We sell wind-up tin characters to adult collectors and have them made under contract. We now want a tin drumming robot: it walks on two legs and beats a cymbal carried on a drum in front of its belly.

1. One winding with a removable key runs legs and arms together. No batteries.
2. A full wind gives at least 100 mm of walking and 10 seconds of action on a smooth, level table, without a fall.
3. The head carries a radar dish that a finger can turn and that stays where it is left.
4. Without its key, and with the dish at any angle, the robot fits our standard box insert: 70 mm wide, 70 mm deep and 115 mm high. It weighs under 80 g.
5. People wind until the key stops, and then a bit more. It must survive 400 N mm at the key at the end of the wind.
6. A 5 N finger push on a hand, the dish or the cymbal must leave no lasting bend.
7. It lives in heated rooms and display cabinets, at up to 80 % humidity.
8. We expect to order 50,000 a year. Later colour versions must come off the same tools.
9. It is labelled for ages 14 and over, and is not sold as a toy for small children.
10. Our target is 7.50 euros ex works, assembled, without the box.

The maker will be a general metal-toy contractor. Such a firm has moulding, die casting, presses, welding, wire forming, lathes, milling, heat treatment, plating, painting and pad printing, with outside suppliers for rubber, electronics, fasteners, bearings, springs, textiles and packaging.

---

**1. What one wind has to buy**

At the 80 g limit the robot weighs 0.78 N. A crank of 1.3 mm throw needs 0.78 × 1.3 = 1.0 N mm to lift it, before friction, arms and brake. The crank sits 18.5 mm below the shoulder rod and the sole 42 mm below it, so a step is 2 × 1.3 × 42 / 18.5 = 5.9 mm. That makes nearly 12 mm a stride of two steps. I count on 10 mm for slip.

A spring that drives the crank directly gives three strides in three turns, or 35 mm at best. That misses 100 mm. A 41-tooth main gear on an 8-tooth pinion gives 3 × 41 / 8 = 15.4 strides, about 150 mm.

The mainspring is spring steel strip, 0.2 × 5 mm, with about 460 mm working. Its rate is 2π × 206,000 × 5 × 0.2³ / 12 / 460 = 9.4 N mm a turn. The walk ends at about 1.3 turns of tension, or 12 N mm. Three more turns give 40 N mm. I design for 43, because inner coils that lie down on the hub shorten the working length. The crank then gets 43 × 8 / 41 = 8.4 N mm wound and 2.3 at the end, against the 1.0 for lifting.

**2. Standing on one foot**

The inner edge of each sole is 6.9 mm from the centre line, so a plain foot would let the robot fall inward when the other lifts. A solid inner extension would meet its twin when both feet are at the same height. I use two prongs on each sole, 2.6 mm wide, reaching 4.8 and 5.8 mm past the centre line. At equal height the feet are 5.9 mm apart lengthwise, so the prongs miss. When they cross, one foot is 2.6 mm above the other.

**3. Four limbs from one crank**

Two acetal eccentrics, half a turn apart, run in holes in the leg plates. A slot at the top of each plate slides on the shoulder rod, so the foot lifts as well as swings.

Separate cams for the arms would add cams, followers and return springs, all at a cost. Instead each arm has a pin 5.5 mm from its axis, running in a slanting slot in the leg plate. This rocks the arm through about 23 degrees. The right stick comes down on the cymbal while the left comes up under its rim. The sticks are close-wound coils, so they give way instead of jamming the legs. The cymbal rocks on a light spring.

**4. Holding the pace**

Unbraked, the spring would spend itself at once. An air vane is the simple answer, but at two strides a second the last shaft turns only 8 times a second. A vane that fits between the frame plates finds almost no air resistance there. I use an eight-toothed escape wheel that throws a weighted steel pallet to and fro, 4 × 8 = 32 swings a stride. I estimate two strides a second at most and 14 seconds a wind.

**5. When the key is turned too far**

The solid spring ends the wind, about 3.7 turns from run down by estimate. The packed coil has a radius of about √(460 × 0.2 / π + 2.8²) = 6.1 mm, so 400 N mm pulls its outer end with 66 N. That end is curled round a case-hardened pillar held in both frame plates. The inner end hooks round a lip of the zinc hub. The arbor's 2.5 mm square sees 400 / (0.208 × 2.5³) = 123 MPa.

While the key turns, the gears feel only the drag of two spring fingers that slip over windows in the main gear.

**6. Fingers on hands, dish and cymbal**

A 5 N push on a hand, 28.5 mm from the shoulder, puts 5 × 28.5 / 5.5 = 26 N on the drive pin. The pin is 2 mm thick and loaded 12.7 mm from its collar: 26 × 12.7 / 0.785 = 420 MPa. Its shank is therefore case-hardened. The pin also twists the arm plate with 26 × 13.5 = 350 N mm. Flat and 14 mm wide, the plate would see 3 × 350 / (14 × 0.6²) = 210 MPa in shear, where DC01 yields by 160. The dish stands on 2.1 mm wire, and a bowed washer under the dome gives its turning friction.

**7. Small gears in damp air**

The main gear carries 43 / 8.2 = 5.2 N at its teeth, or 6 MPa over 2.2 × 0.4 mm before the tooth-form factor. Even five times that, 30 MPa, is under half of acetal's 65 or so, so for running alone cut brass is not worth its price. The crank pinion is steel, cut on the shaft.

The crank gear is PA6, because it runs against an acetal pinion and unlike plastics wear less on each other. PA6 swells in damp air. The mating pinion's roots are moulded 1.4 modules deep, which leaves 0.09 mm at the gear's tips, or 1.5 % of its radius.

**8. A skin that closes without screws**

Screws would need bosses or nuts in 0.25 mm sheet and add a driving operation at each joint. Folded tabs come free with the blank. The torso is a folded front and back, lapped by two side trays. Each shell has one colour, so new versions change only the paint.

**Making**

- Torso, neck, head back and shin covers: DC01 steel, 0.25 mm, blanked and folded.
- Head front, cap, ears, drum, feet and arms: the same sheet, drawn, with rounded edges. The head's corners are cut open.
- Dish and cymbal: DC01, 0.4 mm, formed and tinned.
- Frame and legs 0.5 mm, arm plates 0.6 mm, pallet and key 1 mm: stamped DC01.
- All DC01 parts but the frame plates and the pallet: tumbled with fine abrasive chips once formed, with their tabs still straight, to blunt the cut edges. Only then are they painted or plated.
- Frame plates: not tumbled, to spare their pivot holes. Their lower edges, bare in the leg wells, and the frame's tab under the torso are within a finger's reach, so the press coins these edges blunt before plating.
- Shafts, pins, post and axle caps: cold-headed C10C wire, which suits stepped round shapes at this volume. The crank pinion is then hobbed. The dish's stem is bent from the same kind of wire.
- Gears, escape wheel and eccentrics: moulded. Hub: die-cast zinc.
- Bushes, eyelets, knob, collar and stick tips: turned brass.
- Springs: coiled from spring steel. Ratchet and bowed washer: stamped from spring steel. There are no catalogue bearings or screws, and no cables or hoses.

**Assembly and service**

1. Hook the spring on the hub. Put main gear and ratchet on the arbor and press the hub on behind them. Press the crank gear and the pallet on their shafts.
2. Stand pillar and shafts in the right frame plate, add the left plate and fold the right plate's tangs over it.
3. Pass the shoulder rod through, hang the finished legs and press on the eccentrics.
4. Build drum, dish, head and arms on the bench.
5. Fix the drum to the torso front from inside, close its lid, and fix the head. Set in the motor, then add back and sides.
6. Press the arms onto the rod from both sides, wind and test.

The tabs are meant to be folded once, so the motor is not serviceable.

**Check**

1. Legs and arms from one wind, removable key: met.
2. 100 mm and 10 s without a fall: to be tested. I estimate 150 mm and 14 s; distance depends on the table's grip.
3. Dish turns and stays: to be tested for friction.
4. Size: met, at about 60 mm wide, 63 mm deep with the dish at its worst angle, and 101 mm high (limits 70, 70 and 115). Mass: met by estimate, at 64 to 70 g of 80.
5. 400 N mm at the key: to be tested. I estimate that the spring's hook and curl hold about 450. When the key is let go, up to 400 / 8.2 = 49 N can jolt the main gear's teeth, which acetal won't bear: that gear must become metal before the test.
6. 5 N push: to be tested. The drive pin and the 0.6 mm arm plate that it is riveted to are the tightest parts, and thin sheet holds the dish and the post. First the plate must be made thicker, or stiffened between pin and bush, and the thin sheet's bending worked out.
7. Damp air: to be tested on the crank gear, once its swelling at 80 % is set against the 0.09 mm. The springs are bare steel and would rust: those in sight must become stainless, the others oiled.
8. 50,000 a year and colour versions: met by press tools, moulds and one colour a shell.
9. Age 14 and over: met as a label, and needed, because the sheet's cut edges are not hemmed. Adults hold the legs and turn the dish too, and blanking leaves a burr, so the sheet parts within reach are tumbled blunt before their finish, and the frame plates' edges under the torso are coined blunt. To be tested: every edge within reach must pass a sharp-edge test before release.
10. Price: not costed, which must be done before tools are ordered. Tabs, moulded gears, one crank for four limbs, and feet, ears and sticks that fit either side all serve it.

Weak spots still open:
- Forcing the key backwards at 400 N mm puts 49 N on the main gear's teeth and can strip them; a metal gear is the cure here too.
- There is no stop lever, so the user holds the legs while winding. The buyer must say if that will do.
- The left stick loses part of its stroke in the linkage's play; whether it still reaches the rim must be worked out.

design.py (build123d, millimetres) builds the pieces and their assembly, and ends with product, the parts list, where each made piece names the folder of its shop programs. Its other words: bodies: what moves as one, the first standing still; joins: how the copies of a body hold; joints: a tree, each at 0 in the pose drawn; holds_by: the pair that keeps a setting, or hand, or load; loops: pins that close a linkage; couples: gears, screws, belts and cables; followers: pushed along until they touch; springs: their two ends; order: each copy with the way it comes from, and how far; show: about six seconds of the product at work; along: threaded on before the wire is fixed; beside: lies by the product; flexes: a piece that bends as the hinge; pushed: stays until it is moved on; bends: pressed aside as the other moves; yearly: how many are made in a year; spec: the ratings, loads, sizes and flows of such a product; balances: it walks, flies, swims or balances. Part 1 of 2:

FILE: design.py
"""Wind-up tin robot that walks and beats a cymbal.

The body's frame has its origin on the shoulder axis: x to the robot's left, y to its back, z up.
Plates, wheels and arms are drawn as seen from the robot's left, with their z across the body.
"""

from functools import cache
from math import acos, asin, atan2, cos, degrees, hypot, pi, radians, sin, sqrt, tan

from build123d import *


RIGHT, LEFT = -1, 1

# Sheet and tab joints
TIN = 0.25
STEEL = 0.5
FOLD_R = 0.25
TAB_W, TAB_LEG, TAB_TIP = 2.0, 1.3, 0.5
SLOT_PLAY, LANCE_GAP = 0.3, 0.6
RELIEF_H, RELIEF_R, RELIEF_FOOT_R = 0.6, 0.6, 0.3
PLAY, MOULDED_PLAY, PIVOT_PLAY = 0.1, 0.2, 0.06
LEAD_IN, EDGE_BREAK = 0.2, 0.3
DRILL_POINT = 1 / tan(radians(59))

# Torso
SHOULDER_H = 42.0
TORSO_W = 39.0
TORSO_TOP, TORSO_BOTTOM = 13.5, -25.0
TORSO_BACK = 9.2  # flat back
COLLAR, CHEST, BELLY, CROTCH = (-9.2, TORSO_TOP), (-16.2, -5.0), (-19.8, -20.0), (-18.0, TORSO_BOTTOM)
CREASE_R = 0.8
SIDE_R, SIDE_FLANGE, SIDE_GAP = 0.6, 3.5, 0.15
PANEL_X = TORSO_W / 2 - TIN - SIDE_R
TONGUE_ROOT, TONGUE_STEP, TONGUE_RAMP, TONGUE_X = 14.8, 15.1, 0.7, 17.3
NOTCH_X, NOTCH_W = 14.3, 1.0
TOP_NOTCH, CHEST_NOTCHES, BELLY_NOTCHES = 6.0, (3.9, 14.6), (7.0, 14.2)
PANEL_TOP, PANEL_R = 1.8, 0.5
METERS_W, METERS_H = 15.6, 11.8
GRILLE_X, GRILLE_W, GRILLE_H = 11.3, 4.8, 15.8
CROTCH_W, CROTCH_END, LEG_WELL_X, LEG_WELL_Y, LEG_WELL_R = 11.6, -11.0, 15.7, (-15.2, 7.0), 1.0  # underside
BACK_LAP, BACK_TABS_Z, FLOOR_TAB_Y = 2.7, (6.0, -18.0), -13.0
KEY_HOLE, BUSH_HOLE, PIN_WINDOW = 6.4, 4.8, (5.2, 2.8)

# Neck and head, from the head's underside
NECK_W, NECK_D, NECK_H, NECK_R, NECK_TAB_Y = 24.6, 13.2, 3.1, 0.6, 3.5
HEAD_W, HEAD_H, HEAD_R = 28.0, 20.0, 0.8
FACE_Y, TEMPLE_Y = -8.3, 6.4
NAPE_Y, NAPE_W, NAPE_TAB_X = 12.8, 13.0, 3.5
GOGGLES = [(-11.5, 6.5, 1.0), (-2.8, 6.5, 1.0), (0, 9.0, 0.5), (2.8, 6.5, 1.0), (11.5, 6.5, 1.0), (11.5, 18.1, 1.0), (-11.5, 18.1, 1.0)]
VISOR = [(-8.9, 8.9, 0.5), (-4.6, 8.9, 0.5), (0, 12.9, 1.0), (4.6, 8.9, 0.5), (8.9, 8.9, 0.5), (8.9, 15.5, 0.5), (-8.9, 15.5, 0.5)]
MOUTH = [(-11.4, 1.2, 1.0), (11.4, 1.2, 1.0), (11.4, 5.1, 1.0), (2.7, 5.1, 0.5), (0, 8.1, 1.0), (-2.7, 5.1, 0.5), (-11.4, 5.1, 1.0)]
CAP_IN, CAP_H, CAP_R, CAP_CORNER, CAP_TAB_X, CAP_TAB_Y = 0.55, 2.0, 0.75, 1.2, 7.1, 3.0
DOME_Y, DOME_D, DOME_H, DOME_FLAT = 2.5, 18.6, 4.8, 6.2
EAR_Z, EAR_D, EAR_H, EAR_R, EAR_DOME_D, EAR_DOME_H = 10.4, 11.2, 3.0, 1.0, 8.6, 2.2

# Dish
DISH_W, DISH_H, DISH_T, DISH_SPHERE, DISH_FLAT = 28.0, 15.4, 0.4, 70.0, 5.0
DISH_WINDOWS = [
    [(1.1, 3.1, 0.4), (2.4, 2.3, 2.0), (3.8, 1.2, 0.3), (3.8, 5.5, 0.6), (1.1, 5.8, 0.6)],
    [(5.5, 1.1, 0.6), (8.2, 1.1, 0.6), (8.2, 4.7, 0.8), (5.5, 5.3, 0.6)],
    [(10.0, 0.6, 0.3), (12.3, 0.6, 0.3), (10.0, 3.3, 0.3)],
]
DISH_SWIVEL = 12.0
STEM_D, EYELET_BORE = 2.1, 2.07  # stock wire, tight in a reamed bore
STEM_HEAD_D, STEM_HEAD_H = 2.8, 0.4  # peened at both ends
STEM_RISE, STEM_R, STEM_BEND, STEM_REACH = 1.5, 3.0, 72.0, 7.6
EYELET_D, EYELET_H, EYELET_SHANK, EYELET_LIP_D, EYELET_LIP_H = 4.6, 1.1, 3.0, 4.4, 0.5
WASHER_D, WASHER_BORE, WASHER_T, WASHER_R = 6.0, 3.2, 0.1, 1.5
WASHER_H, WASHER_SLOPE = 0.5, 7.9  # as squeezed under the dome

# Drum and cymbal
DRUM_D, DRUM_W, DRUM_R, DRUM_DOWN = 23.5, 8.8, 1.2, 9.6
COVER_LIP, COVER_R = 2.0, 0.75
DRUM_TABS = (-5.0, 110.0, 262.0)  # round the drum from its front
MOUNT_W, MOUNT_SPREAD, LIP_GAP = 5.0, 3.5, 22.0  # two tabs out of the belly, and the angle that the lip leaves them
COLLAR_BORE, KNOB_BORE, POST_PRESS = 2.2, 2.0, 0.02  # reamed, and the post is knurled under both
POST_LEAN, POST_HEAD_D, POST_HEAD_H = 3.0, 3.6, 0.7
CYMBAL_D, CYMBAL_CONE_D, CYMBAL_TOP_D, CYMBAL_H, CYMBAL_R = 23.0, 17.2, 4.8, 4.3, 1.0
CYMBAL_T, CYMBAL_HOLE, CYMBAL_UP = 0.4, 2.3, 21.3
KNOB_D, KNOB_H, KNOB_SIDE, KNOB_TOP_D, KNOB_ARC = 5.0, 3.3, 1.5, 2.6, 2.4
POST_COLLAR_D, POST_COLLAR_H = 4.0, 1.2
CUSHION_D, CUSHION_WIRE, CUSHION_FREE, CUSHION_COILS = 3.0, 0.2, 9.6, 10  # 0.12 N, so that the sticks rock the cymbal against its knob

# Arms, with the stick straight ahead of the shoulder
ARM_X, ARM_H, ARM_R, ARM_SKEW = 21.9, 5.1, 1.2, 5.5
ARM_PLATE, ARM_RIM = 0.6, 0.3
SHOULDER_R, ELBOW, ELBOW_R, HAND, HAND_R = 7.4, (-17.9, -10.4), 6.3, (-28.5, -1.7), 5.9
UPPER_ARM = [(-4.0, -2.4), (-16.0, -6.2), (-14.0, -14.2), (1.5, -6.6)]
FOREARM_W, CROOK_R = 9.0, 0.8
CLAW_ANGLE, CLAW_FLOOR, CLAW_W, CLAW_FLARE, CLAW_R, CLAW_FLOOR_R = 27.0, 3.7, 3.2, 42.0, 1.5, 0.5
PAD_H, PAD_D, PAD_PIN_D = 0.7, 5.6, 4.2
PAD_SLOPE = 40.0
ARM_MID = {RIGHT: 26.0, LEFT: -0.5}  # the right stick beats on the cymbal, the left under it
BUSH_D, BUSH_SHANK, BUSH_LIP_D, BUSH_LIP_H = 4.5, 3.6, 4.6, 0.4
BUSH_SOCKET_D, BUSH_SOCKET_L = 2.7, 2.2  # holds the axle cap until the rod enters it
ROD_D, ROD_END_D, ROD_END_L, ROD_CONE, ROD_POINT = 2.0, 1.6, 4.4, 0.5, 0.4
AXLE_CAP_SPIGOT, AXLE_CAP_FLANGE_D, AXLE_CAP_FLANGE_H, AXLE_CAP_GAP = 1.5, 4.2, 0.8, 0.3
LEVER, LEVER_ANGLE, LEVER_SLOT_ANGLE, LEVER_SLOT_L = 5.5, 45.0, 38.0, 4.7
PIN_D, PIN_COLLAR_D, PIN_COLLAR_H, PIN_HEAD_D, PIN_HEAD_H, PIN_END_X = 2.0, 4.0, 0.8, 3.4, 0.6, 7.5
COIL_D, COIL_WIRE, COIL_TURNS, COIL_L, COIL_START, COIL_GRIP = 2.6, 0.35, 33, 12.6, 0.8, 3.0  # close-wound, and up to 0.15 smaller across, never larger
TONGUE_LEAD, TONGUE_PRESS, BARB_H, BARB_L = 0.4, 0.1, 0.15, 0.5  # the coil's turns sink in behind the barbs
WHIP = 20.0
TIP_D, TIP_L, TIP_COLLAR_D, TIP_COLLAR_L, TIP_CREST, TIP_END_D, TIP_ARC = 5.0, 5.0, 3.7, 2.0, 3.6, 2.0, 2.6
TIP_DRILL, TIP_HOLE, TIP_HOLE_L = 2.7, 2.4, 2.0  # as drilled, and as crimped onto the coil

# Legs, from the middle of the guide slot
LEG_X, ANKLE_X, JOGGLE_Z = 8.1, 6.7, (-29.5, -32.5)
SHIN_Y = (-12.4, -4.4)
LEG_OUTLINE = [(5.4, -24.0, 5.0), (5.4, -14.5, 4.0), (2.8, -10.5, 3.0), (2.8, 4.8, 2.5), (-2.6, 4.8, 2.5), (-8.2, -5.0, 2.0), (-6.6, -7.2, 1.5), (-2.8, -7.2, 1.0), (-2.8, -14.2, 1.5)]
HIP_Z, HIP_R, THIGH_Z, ANKLE_RELIEF = -20.5, 2.0, -28.0, 0.6
SOLE_Z = -SHOULDER_H + TIN
FOOT_X, FOOT_Y, FOOT_W, FOOT_L, FOOT_H = 14.0, -7.0, 13.2, 30.0, 6.4  # the heel reaches as far behind the weight as the toe before it
FOOT_CORNER, FOOT_R, FOOT_TAPER, FOOT_TOE_TAPER, SOLE_RIM = 4.0, 2.4, 0.9, 1.6, 0.5
PRONG_Y, PRONG_ENDS, PRONG_W, PRONG_ROOT = (-17.2, -2.3), (-4.8, -5.8), 2.6, 5.5
SHIN_COVER_W, SHIN_COVER_D, SHIN_COVER_H, SHIN_COVER_R, SHIN_TAB_Z = 6.3, 5.8, 13.0, 0.6, -26.5

# Clockwork
FRAME_X, FRAME_BOSS_H, ROD_BOSS_D, END_FLOAT = 6.7, 0.8, 4.4, 0.15
FRAME_FRONT, FRAME_REAR, FRAME_TOP, FRAME_BROW = -14.7, 7.6, 5.5, [(-8.0, 5.5), (-14.7, -9.0)]
FRAME_R, PIVOT_OUT = 2.0, 0.5
FRONT_SPACER, REAR_SPACER, TOP_SPACER = (TORSO_BOTTOM + TIN, -20.4), (-23.5, -18.0), (-6.0, 4.0)
MAIN_MODULE, WHEEL_MODULE, PRESSURE, SHIFT, BACKLASH, DEDENDUM = 0.4, 0.35, 20.0, 0.4, 0.08, 1.25
PINION_ADDENDUM, WHEEL_ADDENDUM, ROOT_R = 0.95, 1.15, 0.12  # contact ratio 1.2 with the pivots pushed apart
ESCAPE_DEDENDUM = 1.4  # room for the tips of the nylon crank gear, which swells in damp air
MAIN_TEETH, WHEEL_TEETH, PINION_TEETH = 41, 32, 8
CRANK_DROP, THROW, CRANK_PHASE = 18.5, 1.3, -75.0
ARBOR_BEARING, ESCAPE_BEARING, PALLET_BEARING, PALLET_DISTANCE = 133.0, 56.0, 100.0, 6.6
PIVOT_HOLE, CRANK_HOLE, ARBOR_HOLE, HUB_HOLE, PRESS = 1.6, 2.0, 2.2, 4.6, 0.05
CRANK_SEAT_D, CRANK_END_D, CRANK_FLAT = 2.15, 1.5, 0.4
SQUARE, SQUARE_R, ARBOR_END_X, ARBOR_POINT_D, ARBOR_POINT_L = 2.5, 0.4, -18.5, 1.4, 1.6
ARBOR_SEAT_D, ARBOR_COLLAR_D, ARBOR_COLLAR_H, ARBOR_D = 3.4, 5.4, 1.0, 3.0
HUB_D, HUB_PRESS, HUB_DRAFT, HOOK_R, HOOK_LEG = 5.6, 0.04, 0.5, 0.9, 0.9
SPRING_T, SPRING_W, SPRING_X, WIND_TURNS = 0.2, 5.0, -6.4, 3
SPRING_INNER_R, SPRING_PITCH, SPRING_COILS = 3.3, 0.44, 12
SPRING_PRELOAD = 0.8  # turns that are still in the spring when it has run down
SPRING_TAIL, SPRING_CURL, PILLAR_D, PILLAR_END_D = 4.5, 300.0, 1.6, 1.2
RATCHET_X, RATCHET_T, RATCHET_R, RATCHET_WEB, RATCHET_CORNER = -0.7, 0.2, 3.4, 1.8, 1.0
FINGER_R, FINGER_W, FINGER_L, FINGER_TIP, FINGER_ANGLE, FINGER_ROOT_R = 5.2, 1.4, 6.0, 1.5, 22.0, 0.4
MAIN_GEAR_T, WINDOWS, WINDOW_L, WINDOW_W = 2.8, 6, 2.4, 2.0
PINION_X, WHEEL_X, WHEEL_W, WHEEL_HUB_D, WHEEL_HUB_L = 0.1, 3.0, 1.2, 4.4, 2.0
SPINDLE_D, SPINDLE_DRAFT = 2.1, 0.1
STAR_X, STAR_W, STAR_D, STAR_ROOT_D = 4.8, 1.5, 8.4, 4.8
STAR_TEETH, STAR_RAMP, STAR_LAND, STAR_BACK, STAR_PHASE = 8, 18.0, 4.0, 7.0, 13.5
PALLET_T, PALLET_SWING, BOB, BOB_D, TAIL_W = 1.0, 13.0, (-11.0, 6.2), 9.0, 2.6
PALLET_SEAT_D, PALLET_COLLAR_D = 2.3, 3.4
PALLET_THROAT, PALLET_BACK, PALLET_ROOT_R = (1.5, -1.9, 0.5), [(5.0, -1.2, 1.0), (1.4, 2.3, 1.5)], 0.4
PALLET_TIP_R, PALLET_NOSE, PALLET_SPAN, PALLET_WEDGE, PALLET_FLANKS = 3.65, 0.2, 55.0, 30.0, (2.2, 1.8)  # passes every tooth with the centres 0.2 out
ECCENTRIC_D, ECCENTRIC_W, ECCENTRIC_FLANGE_D, ECCENTRIC_FLANGE_W = 5.8, 1.5, 7.6, 1.0
ECCENTRIC_HUB_D, ECCENTRIC_L = 3.4, 3.8

# Key
KEY_T, KEY_BEND_R, KEY_TUBE_L, KEY_NECK_L, KEY_SPAN, KEY_WING_L, KEY_LOBE_R = 1.0, 0.5, 19.0, 1.2, 32.0, 17.0, 5.5
KEY_ROOT_W, KEY_DIP, KEY_LOBE_ANGLE, KEY_R = 8.0, 2.5, -65.0, 2.0
KEY_AT = (0.0, 22.0)


def polar(r, angle, centre=(0, 0)):
    return centre[0] + r * cos(radians(angle)), centre[1] + r * sin(radians(angle))


def bearing(a, b):
    return degrees(atan2(b[1] - a[1], b[0] - a[0]))


CRANK = (0.0, -CRANK_DROP)
ARBOR = polar(MAIN_MODULE * (MAIN_TEETH + PINION_TEETH) / 2, ARBOR_BEARING, CRANK)
ESCAPE = polar(WHEEL_MODULE * (WHEEL_TEETH + PINION_TEETH) / 2, ESCAPE_BEARING, CRANK)
PALLET = polar(PALLET_DISTANCE, PALLET_BEARING, ESCAPE)
LEVER_AT = polar(LEVER, 180 + LEVER_ANGLE)
HEAD_Z = TORSO_TOP + NECK_H
SHOULDER_X = FRAME_X - END_FLOAT
PIVOT_X = FRAME_X + STEEL + PIVOT_OUT
GEAR_X = RATCHET_X + RATCHET_T
PALLET_X = STAR_X + (STAR_W - PALLET_T) / 2
PIVOT_D = PIVOT_HOLE - PIVOT_PLAY
SPRING_OUTER_R = SPRING_INNER_R + SPRING_COILS * SPRING_PITCH
CURL_R = (PILLAR_D + PLAY + SPRING_T) / 2
PILLAR = (ARBOR[0] - SPRING_TAIL, ARBOR[1] - SPRING_OUTER_R - CURL_R)
PILLAR_X = FRAME_X + STEEL + LEAD_IN  # only its chamfers stand out of the plates, where the hips sweep past
FRONT_SPACER_Y = FRAME_FRONT - 1.5 * STEEL
ACROSS = Plane.YZ.location


# ---------------------------------------------------------------- sketches and sheet-metal features


def left_turns(points):
    ways = [Vector(b[0] - a[0], b[1] - a[1]).normalized() for a, b in zip(points, [*points[1:], points[0]])]
    return list(zip([ways[-1], *ways], ways))


def shifted(corner, before, after, distance):
    """A corner (u, v, radius) moved to the left of its two edges."""
    mitre = Vector(-before.Y - after.Y, before.X + after.X) * (distance / (1 + before.dot(after)))
    radius = corner[2] and max(corner[2] - (distance if before.cross(after).Z > 0 else -distance), 0)
    return corner[0] + mitre.X, corner[1] + mitre.Y, radius


def inside(corners, inset):
    return [shifted(corner, *ways, inset) for corner, ways in zip(corners, left_turns(corners))]


def outline(corners, inset=0.0):
    """A polygon of corners (u, v, radius), anticlockwise, drawn in by inset."""
    corners = inside(corners, inset)
    with BuildSketch() as sketch:
        Polygon(*[corner[:2] for corner in corners], align=None)
        for u, v, radius in corners:
            if radius:
                fillet(sketch.vertices().sort_by_distance((u, v, 0))[0], radius)
    return sketch.sketch


def oblong(u0, u1, v0, v1, radius=0.0):
    return [(u0, v0, radius), (u1, v0, radius), (u1, v1, radius), (u0, v1, radius)]


def strip(points, t, r):
    """Section of a folded sheet: one face runs through the points, and the metal lies to their left."""
    ways = left_turns(points)
    ways[0], ways[-1] = (ways[0][1],) * 2, (ways[-1][0],) * 2
    face = [(*point, 0 if a == b else r + t if a.cross(b).Z > 0 else r) for point, (a, b) in zip(points, ways)]
    return outline(face + [shifted(corner, *way, t) for corner, way in zip(face, ways)][::-1])


def block(x, y, z):
    return Solid.make_box(x[1] - x[0], y[1] - y[0], z[1] - z[0], Plane((x[0], y[0], z[0])))


def flange(a, b, height, t, r):
    """Edge flange, folded up from the edge a-b of a sheet that lies on z = 0 to the left of that edge."""
    edge = Vector(*b) - Vector(*a)
    with BuildPart() as part:
        with BuildSketch(Plane(a, x_dir=(edge.Y, -edge.X, 0), z_dir=-edge)):
            add(strip([(-t, 0), (r + t, 0), (r + t, height)], t, r))
        extrude(amount=-edge.length)
    return part.part


def lance(a, b, length, t):
    """The window round a tab that is cut out of its sheet beyond the edge a-b, for a flange of that flat length."""
    edge = Vector(*b) - Vector(*a)
    at = Plane(a, x_dir=edge, z_dir=(0, 0, 1)).location
    return at * block((-LANCE_GAP, edge.length + LANCE_GAP), (-length - LANCE_GAP, 0), (-t, 2 * t))


def seat(root, along, over):
    """Where a tab leaves its sheet, the way it points and the way it is folded."""
    return Plane(root, x_dir=over, z_dir=along).location


def tab(at, grip, folded, t=TIN, width=TAB_W):
    """A tab that passes through grip and is folded over behind it; unfolded, it has the same length."""
    r = t / 2
    length = grip - r + pi * t / 2 + TAB_LEG
    with BuildPart() as part:
        with BuildSketch(Plane.XZ):
            if folded:
                add(strip([(t + TAB_LEG, grip + t), (-t / 2, grip + t), (-t / 2, -t)], t, r))
            else:
                add(outline(oblong(-t / 2, t / 2, -t, length)))
        extrude(amount=width / 2, both=True)
        fillet(part.edges().group_by(Axis.X if folded else Axis.Z)[-1].filter_by(Axis.Z if folded else Axis.X), TAB_TIP)
    return at * part.part


def slot(at, grip, t=TIN, open_by=0.0, width=TAB_W):
    """The slot for a tab; open_by widens it away from the fold, out through an edge or a corner."""
    half = (width + SLOT_PLAY) / 2
    return at * block((-t - open_by, t), (-half, half), (-2 * t, grip + 2 * t))


def relief(corners, inset, window=None):
    """An embossed panel on z = 0 with walls at 45 degrees, as the outside of the sheet or, with inset, its inside."""
    toe = inset * tan(radians(22.5))
    with BuildPart() as part:
        extrude(outline(corners, -RELIEF_FOOT_R), amount=-TIN)
        extrude(outline(corners, toe), amount=RELIEF_H, dir=(0, 0, 1), taper=45)
        if window:
            with BuildSketch(Plane.XY.offset(RELIEF_H)):
                add(outline(window, -toe - RELIEF_H))
            extrude(amount=-RELIEF_H, taper=45, mode=Mode.SUBTRACT)
        fillet(part.edges().group_by(Axis.Z)[-1], RELIEF_R - inset)
        slopes = part.faces().filter_by(lambda face: 0.5 < face.normal_at().Z < 0.8)
        fillet([edge for face in slopes for edge in face.edges() if abs(edge.center().Z) < 1e-4], RELIEF_FOOT_R + inset)
    return Pos(Z=-inset) * part.part


def spun(profile):
    """A solid of revolution about z from corners (r, z, radius)."""
    with BuildPart() as part:
        with BuildSketch(Plane.XZ):
            add(outline(profile))
        revolve(axis=Axis.Z)
    return part.part


def stepped(*steps):
    """Profile of a shaft from steps (diameter, from, to), with lead-in chamfers at both ends."""
    points = [(d / 2, z, 0) for d, *ends in steps for z in ends]
    (r0, z0, _), (r1, z1, _) = points[0], points[-1]
    return [(0, z0, 0), (r0 - LEAD_IN, z0, 0), (r0, z0 + LEAD_IN, 0), *points[1:-1], (r1, z1 - LEAD_IN, 0), (r1 - LEAD_IN, z1, 0), (0, z1, 0)]


def hand_of(part, side):
    return part if side == LEFT else part.mirror(Plane.XY)


# ---------------------------------------------------------------- torso


def facet(top, bottom):
    """The plane of a chest facet, with its origin on the upper crease and its y up the slope."""
    up = Vector(0, top[0] - bottom[0], top[1] - bottom[1])
    return Plane((0, *top), x_dir=(1, 0, 0), z_dir=Vector(1, 0, 0).cross(up))


TOP_FACET, CHEST_FACET, BELLY_FACET = facet((TORSO_BACK, TORSO_TOP), COLLAR), facet(COLLAR, CHEST), facet(CHEST, BELLY)
TONGUES = [(TOP_FACET, 0, TORSO_BACK - COLLAR[0] - TOP_NOTCH), (CHEST_FACET, *CHEST_NOTCHES), (BELLY_FACET, *BELLY_NOTCHES)]
DRUM_AT = BELLY_FACET.from_local_coords((0, -DRUM_DOWN, DRUM_D / 2))
BELLY_SLOPE = 90 - bearing(BELLY, CHEST)
FLOOR_TABS = [seat((side * PANEL_X, FLOOR_TAB_Y, TORSO_BOTTOM + TIN / 2), (side, 0, 0), (0, 0, 1)) for side in (RIGHT, LEFT)]
BACK_TABS = [seat((side * PANEL_X, TORSO_BACK - TIN / 2, z), (side, 0, 0), (0, -1, 0)) for side in (RIGHT, LEFT) for z in BACK_TABS_Z]
MOTOR_TAB = seat((0, FRONT_SPACER_Y, TORSO_BOTTOM + TIN), (0, 0, -1), (0, 1, 0))
DRUM_MOUNTS = [BELLY_FACET.location * seat((0, way * MOUNT_SPREAD - DRUM_DOWN, 2 * TIN), (0, 0, 1), (0, -way, 0)) for way in (-1, 1)]
MOUNT_GRIP = DRUM_D / 2 - sqrt((DRUM_D / 2 - TIN) ** 2 - (MOUNT_SPREAD - TIN) ** 2) - 2 * TIN


def neck_tabs(z, way):
    return [seat((side * (NECK_W - TIN) / 2, y, z), (0, 0, way), (-side, 0, 0)) for side in (RIGHT, LEFT) for y in (-NECK_TAB_Y, NECK_TAB_Y)]


CHEST_PANELS = [(0, METERS_W, METERS_H), (-GRILLE_X, GRILLE_W, GRILLE_H), (GRILLE_X, GRILLE_W, GRILLE_H)]


def make_torso_front(folded=True):
    """Shoulders, chest, belly and crotch, folded from one blank."""
    with BuildPart() as part:
        with BuildSketch(Plane.YZ):
            add(strip([(TORSO_BACK - 2 * TIN, TORSO_TOP), COLLAR, CHEST, BELLY, CROTCH, (CROTCH_END, TORSO_BOTTOM)], TIN, CREASE_R))
        extrude(amount=PANEL_X, both=True)
        # round-ended notches, and tongues between them that step out over the flanges of the sides
        for plane, start, end in TONGUES:
            with BuildSketch(plane):
                for along in {start, end} - {0}:
                    with Locations((PANEL_X, -along)):
                        SlotOverall(2 * (PANEL_X - NOTCH_X), NOTCH_W)
                add(outline(oblong(TONGUE_ROOT, TORSO_W, -end, -start)))
                mirror(about=Plane.YZ)
            extrude(amount=4 * TIN, both=True, mode=Mode.SUBTRACT)
            first, last = start + (NOTCH_W / 2 if start else 2 * TIN), end - NOTCH_W / 2
            with BuildSketch(Plane(plane.location * Plane.XZ.offset(first).location)):
                add(strip([(TONGUE_ROOT, -TIN), (TONGUE_STEP, -TIN), (TONGUE_STEP + TONGUE_RAMP, TIN), (TONGUE_X, TIN)], TIN, FOLD_R))
                mirror(about=Plane.YZ)
            extrude(amount=last - first)
        # meter panel and grilles, embossed
        for depth, mode in ((0, Mode.ADD), (TIN, Mode.SUBTRACT)):
            for x, w, h in CHEST_PANELS:
                with BuildSketch(CHEST_FACET.offset(-depth)):
                    with Locations((x, -PANEL_TOP - h / 2)):
                        RectangleRounded(w, h, PANEL_R + RELIEF_H)
                extrude(amount=RELIEF_H, taper=45, mode=mode)
        # floor with the wells for the legs
        with BuildSketch(Plane.XY.offset(TORSO_BOTTOM)):
            add(outline(oblong(CROTCH_W / 2, LEG_WELL_X, LEG_WELL_Y[0], TORSO_BACK, LEG_WELL_R)))
            mirror(about=Plane.YZ)
        extrude(amount=2 * TIN, both=True, mode=Mode.SUBTRACT)
        add([slot(at, TIN) for at in neck_tabs(TORSO_TOP, -1)], mode=Mode.SUBTRACT)
        add(slot(MOTOR_TAB, TIN, STEEL), mode=Mode.SUBTRACT)
        add([tab(at, SIDE_R + TIN, folded) for at in FLOOR_TABS])
        # tabs that carry the drum
        belly = BELLY_FACET.location * Pos(0, -DRUM_DOWN, -TIN)
        for way, at in zip((-1, 1), DRUM_MOUNTS):
            edge = [(end * way * MOUNT_W / 2, way * (MOUNT_SPREAD + FOLD_R + TIN / 2)) for end in (-1, 1)]
            add(belly * lance(*edge, TAB_LEG + 5 * TIN, TIN), mode=Mode.SUBTRACT)
            add([belly * flange(*edge, 3 * TIN, TIN, FOLD_R), tab(at, MOUNT_GRIP, folded, width=MOUNT_W)])
    return part.part


def make_torso_back(folded=True):
    floor, top = TORSO_BOTTOM - TIN, TORSO_TOP - TIN
    with BuildPart() as part:
        with BuildSketch(Plane.YZ):
            add(strip([(CROTCH[0] + CREASE_R / 2, floor), (TORSO_BACK, floor), (TORSO_BACK, top), (TORSO_BACK - BACK_LAP, top)], TIN, FOLD_R))
        extrude(amount=PANEL_X, both=True)
        # only the tongue between the legs runs forward
        with BuildSketch(Plane.XY.offset(floor)):
            add(outline(oblong(CROTCH_W / 2, TORSO_W, 2 * CROTCH[0], LEG_WELL_Y[1], LEG_WELL_R)))
            mirror(about=Plane.YZ)
        extrude(amount=2 * TIN, both=True, mode=Mode.SUBTRACT)
        add(slot(MOTOR_TAB, 2 * TIN, STEEL), mode=Mode.SUBTRACT)
        add([tab(at, SIDE_R + TIN, folded) for at in BACK_TABS])
    return part.part


def side_place(side):
    return ACROSS * Pos(Z=side * TORSO_W / 2)


def make_torso_side(side):
    """A tray whose six flanges lap the front and the back; its outer face lies on z = 0."""
    floor = TORSO_BOTTOM - TIN
    foot = CROTCH[0] + TIN * tan(radians(bearing(CROTCH, BELLY) - 90))
    corners = inside([(*point, 0) for point in ((TORSO_BACK, TORSO_TOP), COLLAR, CHEST, BELLY, (foot, floor), (TORSO_BACK, floor))], SIDE_R)
    with BuildPart() as part:
        extrude(outline(corners), amount=TIN, dir=(0, 0, 1))
        for a, b, (_, way) in zip(corners, corners[1:] + corners, left_turns(corners)):
            a, b = Vector(a[:2]) + way * SIDE_GAP, Vector(b[:2]) - way * SIDE_GAP
            add(flange(tuple(a), tuple(b), SIDE_FLANGE, TIN, SIDE_R))
        with BuildSketch():
            Circle(BUSH_HOLE / 2)
            with Locations(LEVER_AT):
                SlotOverall(*PIN_WINDOW, rotation=LEVER_ANGLE + 90)
            if side == RIGHT:
                with Locations(ARBOR):
                    Circle(KEY_HOLE / 2)
        extrude(amount=TIN, mode=Mode.SUBTRACT)
        # windows in the corner for the tabs of front and back
        for at in (FLOOR_TABS[0], *BACK_TABS[: len(BACK_TABS_Z)]):
            add(side_place(RIGHT).inverse() * slot(at * Pos(X=TIN), SIDE_R + TIN, open_by=4 * TIN), mode=Mode.SUBTRACT)
    return hand_of(part.part, -side)


# ---------------------------------------------------------------- head


def make_neck(folded=True):
    x, y, seam = NECK_W / 2, NECK_D / 2, PLAY
    with BuildPart() as part:
        extrude(strip([(-seam, y), (-x, y), (-x, -y), (x, -y), (x, y), (seam, y)], TIN, NECK_R), amount=NECK_H, dir=(0, 0, 1))
        add([tab(at, TIN, folded) for at in neck_tabs(0, -1) + neck_tabs(NECK_H, 1)])
    return part.part


HEAD_PLAN = [(-HEAD_W / 2, FACE_Y), (HEAD_W / 2, FACE_Y), (HEAD_W / 2, TEMPLE_Y), (NAPE_W / 2, NAPE_Y), (-NAPE_W / 2, NAPE_Y), (-HEAD_W / 2, TEMPLE_Y)]
NAPE_TABS = [seat((x, NAPE_Y, z), (0, 1, 0), (0, 0, way)) for x in (-NAPE_TAB_X, NAPE_TAB_X) for z, way in ((TIN / 2, 1), (HEAD_H - TIN / 2, -1))]
CAP_FRONT_TABS = [seat((side * CAP_TAB_X, FACE_Y + CAP_IN + TIN / 2, 0), (0, 0, -1), (0, 1, 0)) for side in (RIGHT, LEFT)]
CAP_TABS = CAP_FRONT_TABS + [seat((side * (HEAD_W / 2 - CAP_IN - TIN / 2), CAP_TAB_Y, 0), (0, 0, -1), (-side, 0, 0)) for side in (RIGHT, LEFT)]
EAR_TABS = [seat((0, way * (EAR_D - TIN) / 2, 0), (0, 0, -1), (0, -way, 0)) * Pos(X=TAB_W**2 / EAR_D / 8) for way in (-1, 1)]
EARS = [Plane((side * HEAD_W / 2, 0, EAR_Z), x_dir=(0, side, 0), z_dir=(side, 0, 0)).location for side in (RIGHT, LEFT)]


@cache
def head_form(inset):
    face = Plane((0, FACE_Y, 0), x_dir=(1, 0, 0), z_dir=(0, -1, 0))
    with BuildPart() as part:
        with BuildSketch(face.offset(-inset)):
            add(outline(oblong(-HEAD_W / 2, HEAD_W / 2, 0, HEAD_H, HEAD_R + PLAY), inset))
        extrude(amount=-1.5 * HEAD_W)
        fillet(part.edges().group_by(Axis.Y)[0], HEAD_R - inset)
        add(face.location * relief(GOGGLES, inset, VISOR))
        add(face.location * relief(MOUTH, inset))
    return part.part


def head_trim():
    """The room that the head's walls keep: their rear edges, and open corners between them."""
    corner, far = HEAD_R + PLAY, HEAD_W / 2 + 1
    plan = [(-far, FACE_Y - 2), (far, FACE_Y - 2), (far, TEMPLE_Y), *HEAD_PLAN[2:], (-far, TEMPLE_Y)]
    with BuildPart() as part:
        with BuildSketch(Plane.XY.offset(-1)):
            Polygon(*plan, align=None)
        extrude(amount=HEAD_H + 2)
        with BuildSketch(Plane.XZ.offset(-FACE_Y - corner)):
            with Locations((0, HEAD_H / 2)), GridLocations(HEAD_W, HEAD_H, 2, 2):
                Rectangle(2 * corner, 2 * corner)
        extrude(amount=-HEAD_W, mode=Mode.SUBTRACT)
    return part.part


def make_head_front(folded=True):
    """The face, with four walls that stand back from it; the cap's side tabs pass through the open corners."""
    with BuildPart() as part:
        add(head_form(0))
        add(head_form(TIN), mode=Mode.SUBTRACT)
        add(head_trim(), mode=Mode.INTERSECT)
        add([slot(Pos(Z=HEAD_H) * at, 0, open_by=2 * TIN) for at in CAP_FRONT_TABS], mode=Mode.SUBTRACT)
        add([slot(ear * at, TIN) for ear in EARS for at in EAR_TABS], mode=Mode.SUBTRACT)
        add([slot(at, TIN) for at in neck_tabs(0, 1)], mode=Mode.SUBTRACT)
        add([tab(at, TIN, folded) for at in NAPE_TABS])
    return part.part


def make_head_back():
    with BuildPart() as part:
        extrude(strip(HEAD_PLAN[:1:-1], TIN, PLAY + TIN / 2), amount=HEAD_H, dir=(0, 0, 1))
        add([slot(at, TIN) for at in NAPE_TABS], mode=Mode.SUBTRACT)
    return part.part


def dome(base_d, height, inset, flat_d=0.0):
    """A spherical dome on z = 0 whose top, or the flat on it, stands at height; with inset, its inside."""
    centre = (height**2 + (flat_d**2 - base_d**2) / 4) / (2 * height)
    radius = hypot(base_d / 2, centre) - inset
    top, bottom = height - inset, -inset - TIN
    with BuildPart() as part:
        with BuildSketch(Plane.XZ):
            with Locations((0, centre)):
                Circle(radius)
            add(outline(oblong(0, base_d, bottom, top if flat_d else 2 * top)), mode=Mode.INTERSECT)
        revolve(axis=Axis.Z)
    return part.part


@cache
def cap_form(inset, depth=0.0):
    plan = [(u, v, CAP_CORNER) for u, v, _ in inside([(*point, 0) for point in HEAD_PLAN], CAP_IN)]
    plan[2:] = [(u, v + CAP_IN / 2, r) for u, v, r in plan[2:]]
    with BuildPart() as part:
        with BuildSketch(Plane.XY.offset(-depth)):
            add(outline(plan, inset))
        extrude(amount=depth + CAP_H - inset)
        fillet(part.edges().group_by(Axis.Z)[-1], CAP_R - inset)
        add(Pos(0, DOME_Y, CAP_H) * dome(DOME_D, DOME_H, inset, DOME_FLAT))
    return part.part


def make_cap(folded=True):
    with BuildPart() as part:
        add(cap_form(0))
        add(cap_form(TIN), mode=Mode.SUBTRACT)
        with Locations((0, DOME_Y, CAP_H + DOME_H)):
            Hole((EYELET_SHANK + PLAY) / 2, 2 * TIN)
        add([tab(at, TIN, folded) for at in CAP_TABS])
    return part.part


@cache
def ear_form(inset, depth=0.0):
    with BuildPart() as part:
        add(spun([(0, -depth, 0), (EAR_D / 2 - inset, -depth, 0), (EAR_D / 2 - inset, EAR_H - inset, EAR_R - inset), (0, EAR_H - inset, 0)]))
        add(Pos(Z=EAR_H) * dome(EAR_DOME_D, EAR_DOME_H, inset))
    return part.part


def make_ear(folded=True):
    with BuildPart() as part:
        add(ear_form(0))
        add(ear_form(TIN), mode=Mode.SUBTRACT)
        add([tab(at, TIN, folded) for at in EAR_TABS])
    return part.part


@cache
def dish_form(inset):
    """All that lies in front of the dish's back, which is on z = 0; with inset, in front of its face."""
    centre = sqrt(DISH_SPHERE**2 - DISH_FLAT**2 / 4)
    with BuildPart() as part:
        with BuildSketch(Plane.XZ):
            with Locations((0, centre)):
                Circle(DISH_SPHERE - inset)
            add(outline(oblong(0, 2 * DISH_W, inset, DISH_H)), mode=Mode.INTERSECT)
        revolve(axis=Axis.Z)
    return part.part


def dish_windows():
    return [[(a * u, b * v, r) for u, v, r in window][:: a * b] for window in DISH_WINDOWS for a in (-1, 1) for b in (-1, 1)]


def make_dish():
    with BuildPart() as part:
        with BuildSketch():
            Ellipse(DISH_W / 2, DISH_H / 2)
            Circle((EYELET_SHANK + PLAY) / 2, mode=Mode.SUBTRACT)
            for window in dish_windows():
                add(outline(window), mode=Mode.SUBTRACT)
        extrude(amount=DISH_H / 2, both=True)
        add(dish_form(0), mode=Mode.INTERSECT)
        add(dish_form(DISH_T), mode=Mode.SUBTRACT)
    return part.part


def tail_length(head_d, head_h, shank_d, bore=0.0):
    """How much shank is upset into a head."""
    return head_h * (head_d**2 - bore**2) / (shank_d**2 - bore**2)


def riveted(shank_d, head_d, head_h, z, closed, bore=0.0):
    """The end of a profile: a shank that ends above z in a rivet head or, before closing, in its tail."""
    if closed:
        return [(shank_d / 2, z, 0), (head_d / 2, z, 0), (head_d / 2, z + head_h, 0.6 * head_h), (bore / 2, z + head_h, 0)]
    end = z + 0.95 * tail_length(head_d, head_h, shank_d, bore)
    return [(shank_d / 2, end, 0), (bore / 2, end, 0)]


def eyelet(grip, closed):
    """Its shoulder lies on z = 0, and its lip is rolled over what it grips above."""
    r, bore = EYELET_D / 2, EYELET_BORE / 2
    body = [(bore, -EYELET_H, 0), (r - EDGE_BREAK, -EYELET_H, 0), (r, EDGE_BREAK - EYELET_H, 0), (r, 0, 0), (EYELET_SHANK / 2, 0, 0)]
    return spun(body + riveted(EYELET_SHANK, EYELET_LIP_D, EYELET_LIP_H, grip, closed, EYELET_BORE))


def make_dish_hub(closed=True):
    return eyelet(DISH_T, closed)


def make_swivel(closed=True):
    """Turns in the dome against the friction of the bowed washer."""
    return eyelet(TIN + WASHER_H, closed)


def make_bowed_washer():
    """Creased across: the crease bears on the swivel's lip at z = 0, and the two ends on the dome."""
    crease = (0, (WASHER_R + WASHER_T) * (1 - 1 / cos(radians(WASHER_SLOPE))))
    with BuildPart() as part:
        with BuildSketch(Plane.XZ):
            add(strip([polar(WASHER_D, 180 - WASHER_SLOPE, crease), crease, polar(WASHER_D, WASHER_SLOPE, crease)], WASHER_T, WASHER_R))
        extrude(amount=WASHER_D, both=True)
        with BuildSketch():
            Circle(WASHER_D / 2)
            Circle(WASHER_BORE / 2, mode=Mode.SUBTRACT)
        extrude(amount=WASHER_D, both=True, mode=Mode.INTERSECT)
    return part.part


STEM_FOOT = TIN + WASHER_H + EYELET_LIP_H
STEM_KNEE = polar(STEM_R, STEM_BEND, (-STEM_R, STEM_RISE))
STEM_END = polar(STEM_REACH, 90 + STEM_BEND, STEM_KNEE)
DISH_ON_STEM = Pos(0, *STEM_END) * Rot(X=STEM_BEND) * Pos(Z=-DISH_T - EYELET_LIP_H)


def make_stem(closed=True):
    """Rises from the top of the dome at z = 0 and bends forward."""
    with BuildPart() as part:
        with BuildLine(Plane.YZ):
            Line((0, 0), (0, STEM_RISE))
            RadiusArc((0, STEM_RISE), STEM_KNEE, -STEM_R)
            Line(STEM_KNEE, STEM_END)
        with BuildSketch():
            Circle(STEM_D / 2)
        sweep()
        for at, grip in ((Rot(X=180), STEM_FOOT), (DISH_ON_STEM, DISH_T + EYELET_LIP_H)):
            add(at * spun([(0, 0, 0), (STEM_D / 2, 0, 0), *riveted(STEM_D, STEM_HEAD_D, STEM_HEAD_H, grip, closed)]))
    return part.part


# ---------------------------------------------------------------- drum and cymbal, with the drum's x toward the belly

DRUM_PLACE = Pos(DRUM_AT) * ACROSS * Rot(Z=-BELLY_SLOPE)
POST_PLACE = Pos(DRUM_AT) * Rot(X=POST_LEAN)
DRUM_SEATS = [Rot(Z=180 + BELLY_SLOPE - angle) * seat(((DRUM_D - TIN) / 2, 0, DRUM_W / 2), (0, 0, 1), (-1, 0, 0)) for angle in DRUM_TABS]
POST_FOOT = sqrt((DRUM_D / 2 - TIN) ** 2 - POST_HEAD_D**2 / 4)
POST_TOP = CYMBAL_UP + KNOB_H
CUSHION_FOOT = DRUM_D / 2 + POST_COLLAR_H
CUSHION_L = CYMBAL_UP - CYMBAL_T - CUSHION_FOOT


@cache
def drum_form(inset, depth=0.0):
    r, floor = DRUM_D / 2 - inset, inset - DRUM_W / 2
    return spun([(0, floor, 0), (r, floor, DRUM_R - inset), (r, DRUM_W / 2 + depth, 0), (0, DRUM_W / 2 + depth, 0)])


def make_drum_shell(folded=True):
    with BuildPart() as part:
        add(drum_form(0))
        add(drum_form(TIN), mode=Mode.SUBTRACT)
        with Locations(DRUM_PLACE.inverse() * POST_PLACE * Pos(Z=DRUM_D / 2)):
            Hole((COLLAR_BORE + 2 * PLAY) / 2, 4 * TIN)
        add([slot(DRUM_PLACE.inverse() * at, TIN, width=MOUNT_W) for at in DRUM_MOUNTS], mode=Mode.SUBTRACT)
        add([tab(at, TIN, folded) for at in DRUM_SEATS])
    return part.part


COVER_D = DRUM_D + 2 * (TIN + COVER_R / 2)


@cache
def cover_form(inset, depth=0.0):
    r, top = COVER_D / 2 - inset, DRUM_W / 2 + TIN
    return spun([(0, top - COVER_LIP - depth, 0), (r, top - COVER_LIP - depth, 0), (r, top - inset, COVER_R - inset), (0, top - inset, 0)])


def cover_trim():
    """The room that the cover keeps: its lip is cut away where the drum bears on the belly."""
    with BuildPart() as part:
        with BuildSketch(Plane.XY.offset(DRUM_W / 2 + TIN - COVER_LIP)):
            Circle(COVER_D)
            Polygon((0, 0), polar(COVER_D, -LIP_GAP), polar(COVER_D, LIP_GAP), align=None, mode=Mode.SUBTRACT)
            Circle(COVER_D / 2 - COVER_R)
        extrude(amount=2 * COVER_LIP)
    return part.part


def make_drum_cover():
    with BuildPart() as part:
        add(cover_form(0))
        add(cover_form(TIN), mode=Mode.SUBTRACT)
        add(cover_trim(), mode=Mode.INTERSECT)
        add([slot(at, PLAY) for at in DRUM_SEATS], mode=Mode.SUBTRACT)
    return part.part


def post_profile():
    return stepped((POST_HEAD_D, POST_FOOT - POST_HEAD_H, POST_FOOT), (COLLAR_BORE + POST_PRESS, POST_FOOT, CUSHION_FOOT), (KNOB_BORE + POST_PRESS, CUSHION_FOOT, POST_TOP))


def make_post():
    return spun(post_profile())


def make_post_collar():
    with BuildPart() as part:
        Cylinder(POST_COLLAR_D / 2, POST_COLLAR_H, align=(Align.CENTER, Align.CENTER, Align.MIN))
        chamfer(part.edges().group_by(Axis.Z)[-1], LEAD_IN)
        Hole(COLLAR_BORE / 2)
    return part.part


def coil(outer, wire, length):
    with BuildPart() as part:
        with BuildSketch():
            Circle(outer / 2)
            Circle(outer / 2 - wire, mode=Mode.SUBTRACT)
        extrude(amount=length)
    return part.part


def make_cymbal_spring():
    return coil(CUSHION_D, CUSHION_WIRE, CUSHION_L)


@cache
def cymbal_form(inset, rim=CYMBAL_D):
    """All that lies under the cymbal's upper face, whose top is on z = 0; with inset, under its lower face."""
    base = [(0, -2 * CYMBAL_H, 0), (rim / 2, -2 * CYMBAL_H, 0)]
    cone = [(CYMBAL_CONE_D / 2, -CYMBAL_H, CYMBAL_R), (CYMBAL_TOP_D / 2, 0, CYMBAL_R)]
    cone = inside([*base, (rim / 2, -CYMBAL_H, 0), *cone, (0, 0, 0)], inset)[3:5]
    return spun([*base, (rim / 2, -CYMBAL_H - inset, 0), *cone, (0, -inset, 0)])


def make_cymbal():
    with BuildPart() as part:
        add(cymbal_form(0))
        add(cymbal_form(CYMBAL_T), mode=Mode.SUBTRACT)
        Hole(CYMBAL_HOLE / 2)
    return part.part


def make_knob():
    with BuildPart() as part:
        with BuildSketch(Plane.XZ):
            with BuildLine():
                Polyline((KNOB_TOP_D / 2, KNOB_H), (KNOB_BORE / 2, KNOB_H), (KNOB_BORE / 2, 0), (KNOB_D / 2, 0), (KNOB_D / 2, KNOB_SIDE))
                RadiusArc((KNOB_D / 2, KNOB_SIDE), (KNOB_TOP_D / 2, KNOB_H), -KNOB_ARC)
            make_face()
        revolve(axis=Axis.Z)
    return part.part


# ---------------------------------------------------------------- arms, with the plate's inner face on z = 0

CLAW = Pos(HAND) * Rot(Z=180 - CLAW_ANGLE)
STICK = CLAW * seat((CLAW_FLOOR - TIN / 2, 0, ARM_PLATE), (0, 0, -1), (-1, 0, 0))


def wall_seat(a, b, share):
    """A tab on the straight wall from a to b, which has the arm on its left."""
    way = (Vector(b) - Vector(a)).normalized()
    inward = Vector(-way.Y, way.X)
    return seat(Vector(a) + (Vector(b) - Vector(a)) * share + inward * TIN / 2 + Vector(0, 0, ARM_PLATE), (0, 0, -1), inward)


FOREARM_EDGE = [polar(FOREARM_W / 2, bearing(HAND, ELBOW) - 90, point) for point in (HAND, ELBOW)]
ARM_TABS = [wall_seat(*UPPER_ARM[:2], 0.55), wall_seat(*FOREARM_EDGE, 0.48), wall_seat((SHOULDER_R, -1), (SHOULDER_R, 1), 0.5) * Pos(X=TAB_W**2 / SHOULDER_R / 16)]


@cache
def arm_outline(inset):
    with BuildSketch() as sketch:
        for centre, radius in (((0, 0), SHOULDER_R), (ELBOW, ELBOW_R), (HAND, HAND_R)):
            with Locations(centre):
                Circle(radius)
        Polygon(*UPPER_ARM, align=None)
        with Locations((Vector(HAND) + Vector(ELBOW)) / 2):
            Rectangle((Vector(HAND) - Vector(ELBOW)).length, FOREARM_W, rotation=bearing(HAND, ELBOW))
        fillet(sketch.vertices(), CROOK_R)
        # notch of the claw
        jaw = CLAW_W / 2 + HAND_R * tan(radians(CLAW_FLARE))
        with Locations(CLAW):
            add(outline([(CLAW_FLOOR, CLAW_W / 2, CLAW_FLOOR_R), (CLAW_FLOOR, -CLAW_W / 2, CLAW_FLOOR_R), (CLAW_FLOOR + HAND_R, -jaw, 0), (CLAW_FLOOR + HAND_R, jaw, 0)]), mode=Mode.SUBTRACT)
        fillet(sketch.vertices().sort_by_distance((CLAW * Pos(X=2 * HAND_R)).position)[:2], CLAW_R)
        if inset:
            offset(amount=-inset)
    return sketch.sketch


@cache
def arm_form(inset, depth=0.0):
    with BuildPart() as part:
        with BuildSketch(Plane.XY.offset(ARM_PLATE - depth)):
            add(arm_outline(inset))
        extrude(amount=depth + ARM_H - inset)
        fillet(part.edges().group_by(Axis.Z)[-1], ARM_R - inset)
    return part.part

def make_arm_shell(side, folded=True):
    grip, root = (COIL_D + TONGUE_PRESS) / 2 - COIL_WIRE, (CLAW_W - CLAW_FLOOR_R) / 2
    start, end = ARM_PLATE + COIL_START, ARM_PLATE + COIL_START + COIL_GRIP
    with BuildPart() as part:
        add(arm_form(0))
        add(arm_form(TIN), mode=Mode.SUBTRACT)
        add([tab(at, ARM_PLATE, folded) for at in ARM_TABS])
        # tongue that carries the stick
        with BuildSketch(Plane(STICK * Plane.YZ.location)):
            barbs = [(grip - notch, start + k * BARB_L + ramp) for k in (0.5, 2.5) for notch, ramp in ((0, 0), (BARB_H, BARB_L), (0, BARB_L))]
            Polygon((0, -TIN), (root, -TIN), (root, ARM_PLATE), (grip, start), *barbs, (grip, end - TONGUE_LEAD), (grip - TONGUE_LEAD, end), (0, end), align=None)
            mirror(about=Plane.YZ)
        extrude(amount=TIN / 2, both=True)
    return hand_of(part.part, side)


def pad_place(side):
    """The seat of bush and pin, in the plate as drawn for the left: it sets the arm askew on the rod."""
    return Pos(Z=-PAD_H) * Rot(Y=-side * ARM_SKEW)


def pin_at(side):
    return polar(LEVER, 180 + LEVER_ANGLE + ARM_MID[side])


@cache
def arm_plate_form(side, inset):
    """All that lies outside the plate's inner face with its raised pad; with inset, outside its outer face."""
    bush, pin = (((0, 0), PAD_D), (pin_at(side), PAD_PIN_D))
    shrink = inset * tan(radians(45 - PAD_SLOPE / 2))
    line, spread = bearing((0, 0), pin_at(side)), degrees(acos((PAD_D - PAD_PIN_D) / 2 / LEVER))
    with BuildPart() as part:
        with BuildSketch(Plane(pad_place(side) * Pos(Z=inset))):
            for at, d in (bush, pin):
                with Locations(at):
                    Circle(d / 2 - shrink)
            Polygon(*[polar(d / 2 - shrink, line + way * spread, at) for (at, d), way in ((bush, -1), (pin, -1), (pin, 1), (bush, 1))], align=None)
        extrude(amount=5 * ARM_PLATE, taper=-PAD_SLOPE)
        add(block((2 * HAND[0], 3 * SHOULDER_R), (3 * ELBOW[1], 3 * SHOULDER_R), (inset, ARM_H)))
    return part.part


def make_arm_plate(side):
    with BuildPart() as part:
        extrude(arm_outline(-ARM_RIM), amount=ARM_H / 2, both=True)
        add(arm_plate_form(side, 0), mode=Mode.INTERSECT)
        add(arm_plate_form(side, ARM_PLATE), mode=Mode.SUBTRACT)
        with BuildSketch(Plane(pad_place(side))):
            Circle((BUSH_SHANK + PLAY) / 2)
            with Locations(pin_at(side)):
                Circle((PIN_D + PLAY) / 2)
        extrude(amount=2 * ARM_PLATE, both=True, mode=Mode.SUBTRACT)
        add([slot(at, ARM_PLATE, open_by=4 * TIN, width=TAB_W + SLOT_PLAY) for at in ARM_TABS], mode=Mode.SUBTRACT)
        add(STICK * block((-6 * TIN, TIN), (TIN - CLAW_W / 2, CLAW_W / 2 - TIN), (-ARM_H, ARM_H)), mode=Mode.SUBTRACT)
    return hand_of(part.part, side)


BUSH_L, BUSH_BORE = ARM_X - LEG_X - STEEL - PLAY, ROD_D + PLAY


BUSH_LIP_X = ARM_X + ARM_PLATE + BUSH_LIP_H
BUSH_SOCKET_Z = ARM_PLATE + BUSH_LIP_H - BUSH_SOCKET_L


def make_bush(closed=True):
    """Its shoulder lies on z = 0; the long end holds the leg plate against the frame."""
    r, bore, c = BUSH_D / 2, BUSH_BORE / 2, EDGE_BREAK
    hole = [(BUSH_SOCKET_D / 2, BUSH_SOCKET_Z, 0), (bore, BUSH_SOCKET_Z - (BUSH_SOCKET_D / 2 - bore) * DRILL_POINT, 0), (bore, c - BUSH_L, 0), (bore + c, -BUSH_L, 0)]
    body = [(r - c, -BUSH_L, 0), (r, c - BUSH_L, 0), (r, 0, 0), (BUSH_SHANK / 2, 0, 0)]
    return spun(hole + body + riveted(BUSH_SHANK, BUSH_LIP_D, BUSH_LIP_H, ARM_PLATE, closed, BUSH_SOCKET_D))


def drive_pin_profile(closed):
    body = stepped((PIN_D, PIN_END_X - ARM_X, -PIN_COLLAR_H), (PIN_COLLAR_D, -PIN_COLLAR_H, 0), (PIN_D, 0, ARM_PLATE))[:-3]
    return body + riveted(PIN_D, PIN_HEAD_D, PIN_HEAD_H, ARM_PLATE, closed)


def make_drive_pin(closed=True):
    return spun(drive_pin_profile(closed))


AXLE_CAP_X = BUSH_LIP_X + PLAY
AXLE_CAP_L = ARM_X + PAD_H + ARM_PLATE + ARM_H - TIN - AXLE_CAP_GAP - AXLE_CAP_X
ROD_STEP_X = AXLE_CAP_X - AXLE_CAP_SPIGOT - PLAY
ROD_X = ROD_STEP_X + ROD_END_L


def rod_profile():
    r = ROD_END_D / 2
    end = [(ROD_D / 2, ROD_STEP_X - ROD_CONE, 0), (r, ROD_STEP_X, 0), (r, ROD_X - ROD_POINT, 0), (r - EDGE_BREAK, ROD_X, 0), (0, ROD_X, 0)]
    return [(r, -z, 0) for r, z, _ in reversed(end)] + end


def make_shoulder_rod():
    """Pointed and knurled at both ends, for the axle caps."""
    return spun(rod_profile())


def axle_cap_profile():
    r, bore, mouth, floor = (BUSH_SOCKET_D - PLAY) / 2, (ROD_END_D - PRESS) / 2, -AXLE_CAP_SPIGOT, ROD_X - AXLE_CAP_X
    hole = [(0, floor, 0), (bore, floor, 0), (bore, mouth + LEAD_IN, 0), (bore + LEAD_IN, mouth, 0)]
    flange = [(r, 0, 0), (AXLE_CAP_FLANGE_D / 2, 0, 0), (AXLE_CAP_FLANGE_D / 2, AXLE_CAP_FLANGE_H, 0), (r, AXLE_CAP_FLANGE_H, 0)]
    return [*hole, (r, mouth, 0), *flange, (r, AXLE_CAP_L - EDGE_BREAK, 0), (r - EDGE_BREAK, AXLE_CAP_L, 0), (0, AXLE_CAP_L, 0)]


def make_axle_cap():
    """Captive in the closed arm, whose shell pushes it onto the rod until it bottoms; its flange, on z = 0, keeps the bush on."""
    return spun(axle_cap_profile())


def make_stick_coil():
    return coil(COIL_D, COIL_WIRE, COIL_L)


TIP_OPEN_D = round(sqrt(TIP_COLLAR_D**2 + TIP_DRILL**2 - TIP_HOLE**2), 2)


def make_stick_tip(crimped=True):
    hole, collar = (TIP_HOLE / 2, TIP_COLLAR_D / 2) if crimped else (TIP_DRILL / 2, TIP_OPEN_D / 2)
    with BuildPart() as part:
        with BuildSketch(Plane.XZ):
            with BuildLine():
                Polyline((TIP_END_D / 2, TIP_L), (0, TIP_L), (0, TIP_HOLE_L + DRILL_POINT * TIP_DRILL / 2), (TIP_DRILL / 2, TIP_HOLE_L), (hole, TIP_HOLE_L - EDGE_BREAK), (hole, 0), (collar, 0), (collar, TIP_COLLAR_L), (TIP_D / 2, TIP_CREST))
                RadiusArc((TIP_D / 2, TIP_CREST), (TIP_END_D / 2, TIP_L), -TIP_ARC)
            make_face()
        revolve(axis=Axis.Z)
    return part.part


# ---------------------------------------------------------------- legs

LEG_BORE = ECCENTRIC_D + MOULDED_PLAY
FOOT_PLACE = Pos(FOOT_X, FOOT_Y, SOLE_Z + STEEL)
FOOT_TABS = [seat((0, way * (FOOT_L - TIN) / 2, 0), (0, 0, -1), (0, -way, 0)) for way in (-1, 1)]
SHIN_COVER_Z = SOLE_Z + STEEL + FOOT_H
SHIN_COVER_PLACE = Pos(LEG_X + STEEL, sum(SHIN_Y) / 2, SHIN_COVER_Z)
SHIN_TABS = [seat((0, way * (SHIN_COVER_D - TIN) / 2, SHIN_TAB_Z - SHIN_COVER_Z), (-1, 0, 0), (0, -way, 0)) for way in (-1, 1)]


def make_leg(side):
    """Leg plate, sole and prongs in one."""
    (front, rear), (upper, lower), heel = SHIN_Y, JOGGLE_Z, ANKLE_X + 2 * STEEL
    with BuildPart() as part:
        with BuildSketch(Plane.YZ.offset(LEG_X)):
            add(outline([(front, HIP_Z, HIP_R), (front, THIGH_Z, 0), (rear, THIGH_Z, 0), (rear, LEG_OUTLINE[0][1], HIP_R / 2), *LEG_OUTLINE]))
            SlotOverall(2 * THROW + ROD_D + 5 * PLAY, ROD_D + PLAY, rotation=90, mode=Mode.SUBTRACT)
            with Locations(LEVER_AT):
                SlotOverall(LEVER_SLOT_L, PIN_D + PLAY, rotation=LEVER_SLOT_ANGLE, mode=Mode.SUBTRACT)
            with Locations(CRANK):
                Circle(LEG_BORE / 2, mode=Mode.SUBTRACT)
        extrude(amount=STEEL)
        # collar, drawn out of the eccentric's hole; its end slides on the frame
        with BuildSketch(Plane.YZ.offset(LEG_X)):
            with Locations(CRANK):
                Circle((LEG_BORE + STEEL) / 2)
                Circle(LEG_BORE / 2, mode=Mode.SUBTRACT)
        extrude(amount=-FRAME_BOSS_H)
        # shin, joggled round the foot shell and folded out into the sole
        with BuildSketch(Plane.XZ.offset(-rear)):
            add(strip([(LEG_X, THIGH_Z), (LEG_X, upper), (ANKLE_X, lower), (ANKLE_X, SOLE_Z), (heel + 2 * STEEL, SOLE_Z)], STEEL, STEEL / 2))
        extrude(amount=rear - front)
        with BuildSketch(Plane.XY.offset(SOLE_Z)):
            with Locations((FOOT_X, FOOT_Y)):
                RectangleRounded(FOOT_W + 2 * SOLE_RIM, FOOT_L + 2 * SOLE_RIM, FOOT_CORNER + SOLE_RIM)
            for y in PRONG_Y:
                add(outline(oblong(PRONG_ROOT, FOOT_X, y - PRONG_W / 2, y + PRONG_W / 2)))
            add(outline(oblong(0, heel, front - ANKLE_RELIEF, rear + ANKLE_RELIEF)), mode=Mode.SUBTRACT)
        extrude(amount=STEEL)
        # prongs, set down to the level of the tabs under the sole
        for y, end in zip(PRONG_Y, PRONG_ENDS):
            with BuildPart(mode=Mode.ADD) as prong:
                with BuildSketch(Plane.XZ.offset(-y)):
                    add(strip([(end, SOLE_Z - TIN), (PRONG_ROOT - STEEL, SOLE_Z), (PRONG_ROOT, SOLE_Z)], STEEL, 2 * STEEL))
                extrude(amount=PRONG_W / 2, both=True)
                fillet(prong.edges().sort_by(Axis.X)[:4].sort_by(SortBy.LENGTH)[:2], PRONG_W / 2 - PLAY)
        add([slot(FOOT_PLACE * at, STEEL, open_by=4 * TIN) for at in FOOT_TABS], mode=Mode.SUBTRACT)
        add([slot(SHIN_COVER_PLACE * at, STEEL) for at in SHIN_TABS], mode=Mode.SUBTRACT)
    return part.part if side == LEFT else part.part.mirror(Plane.YZ)
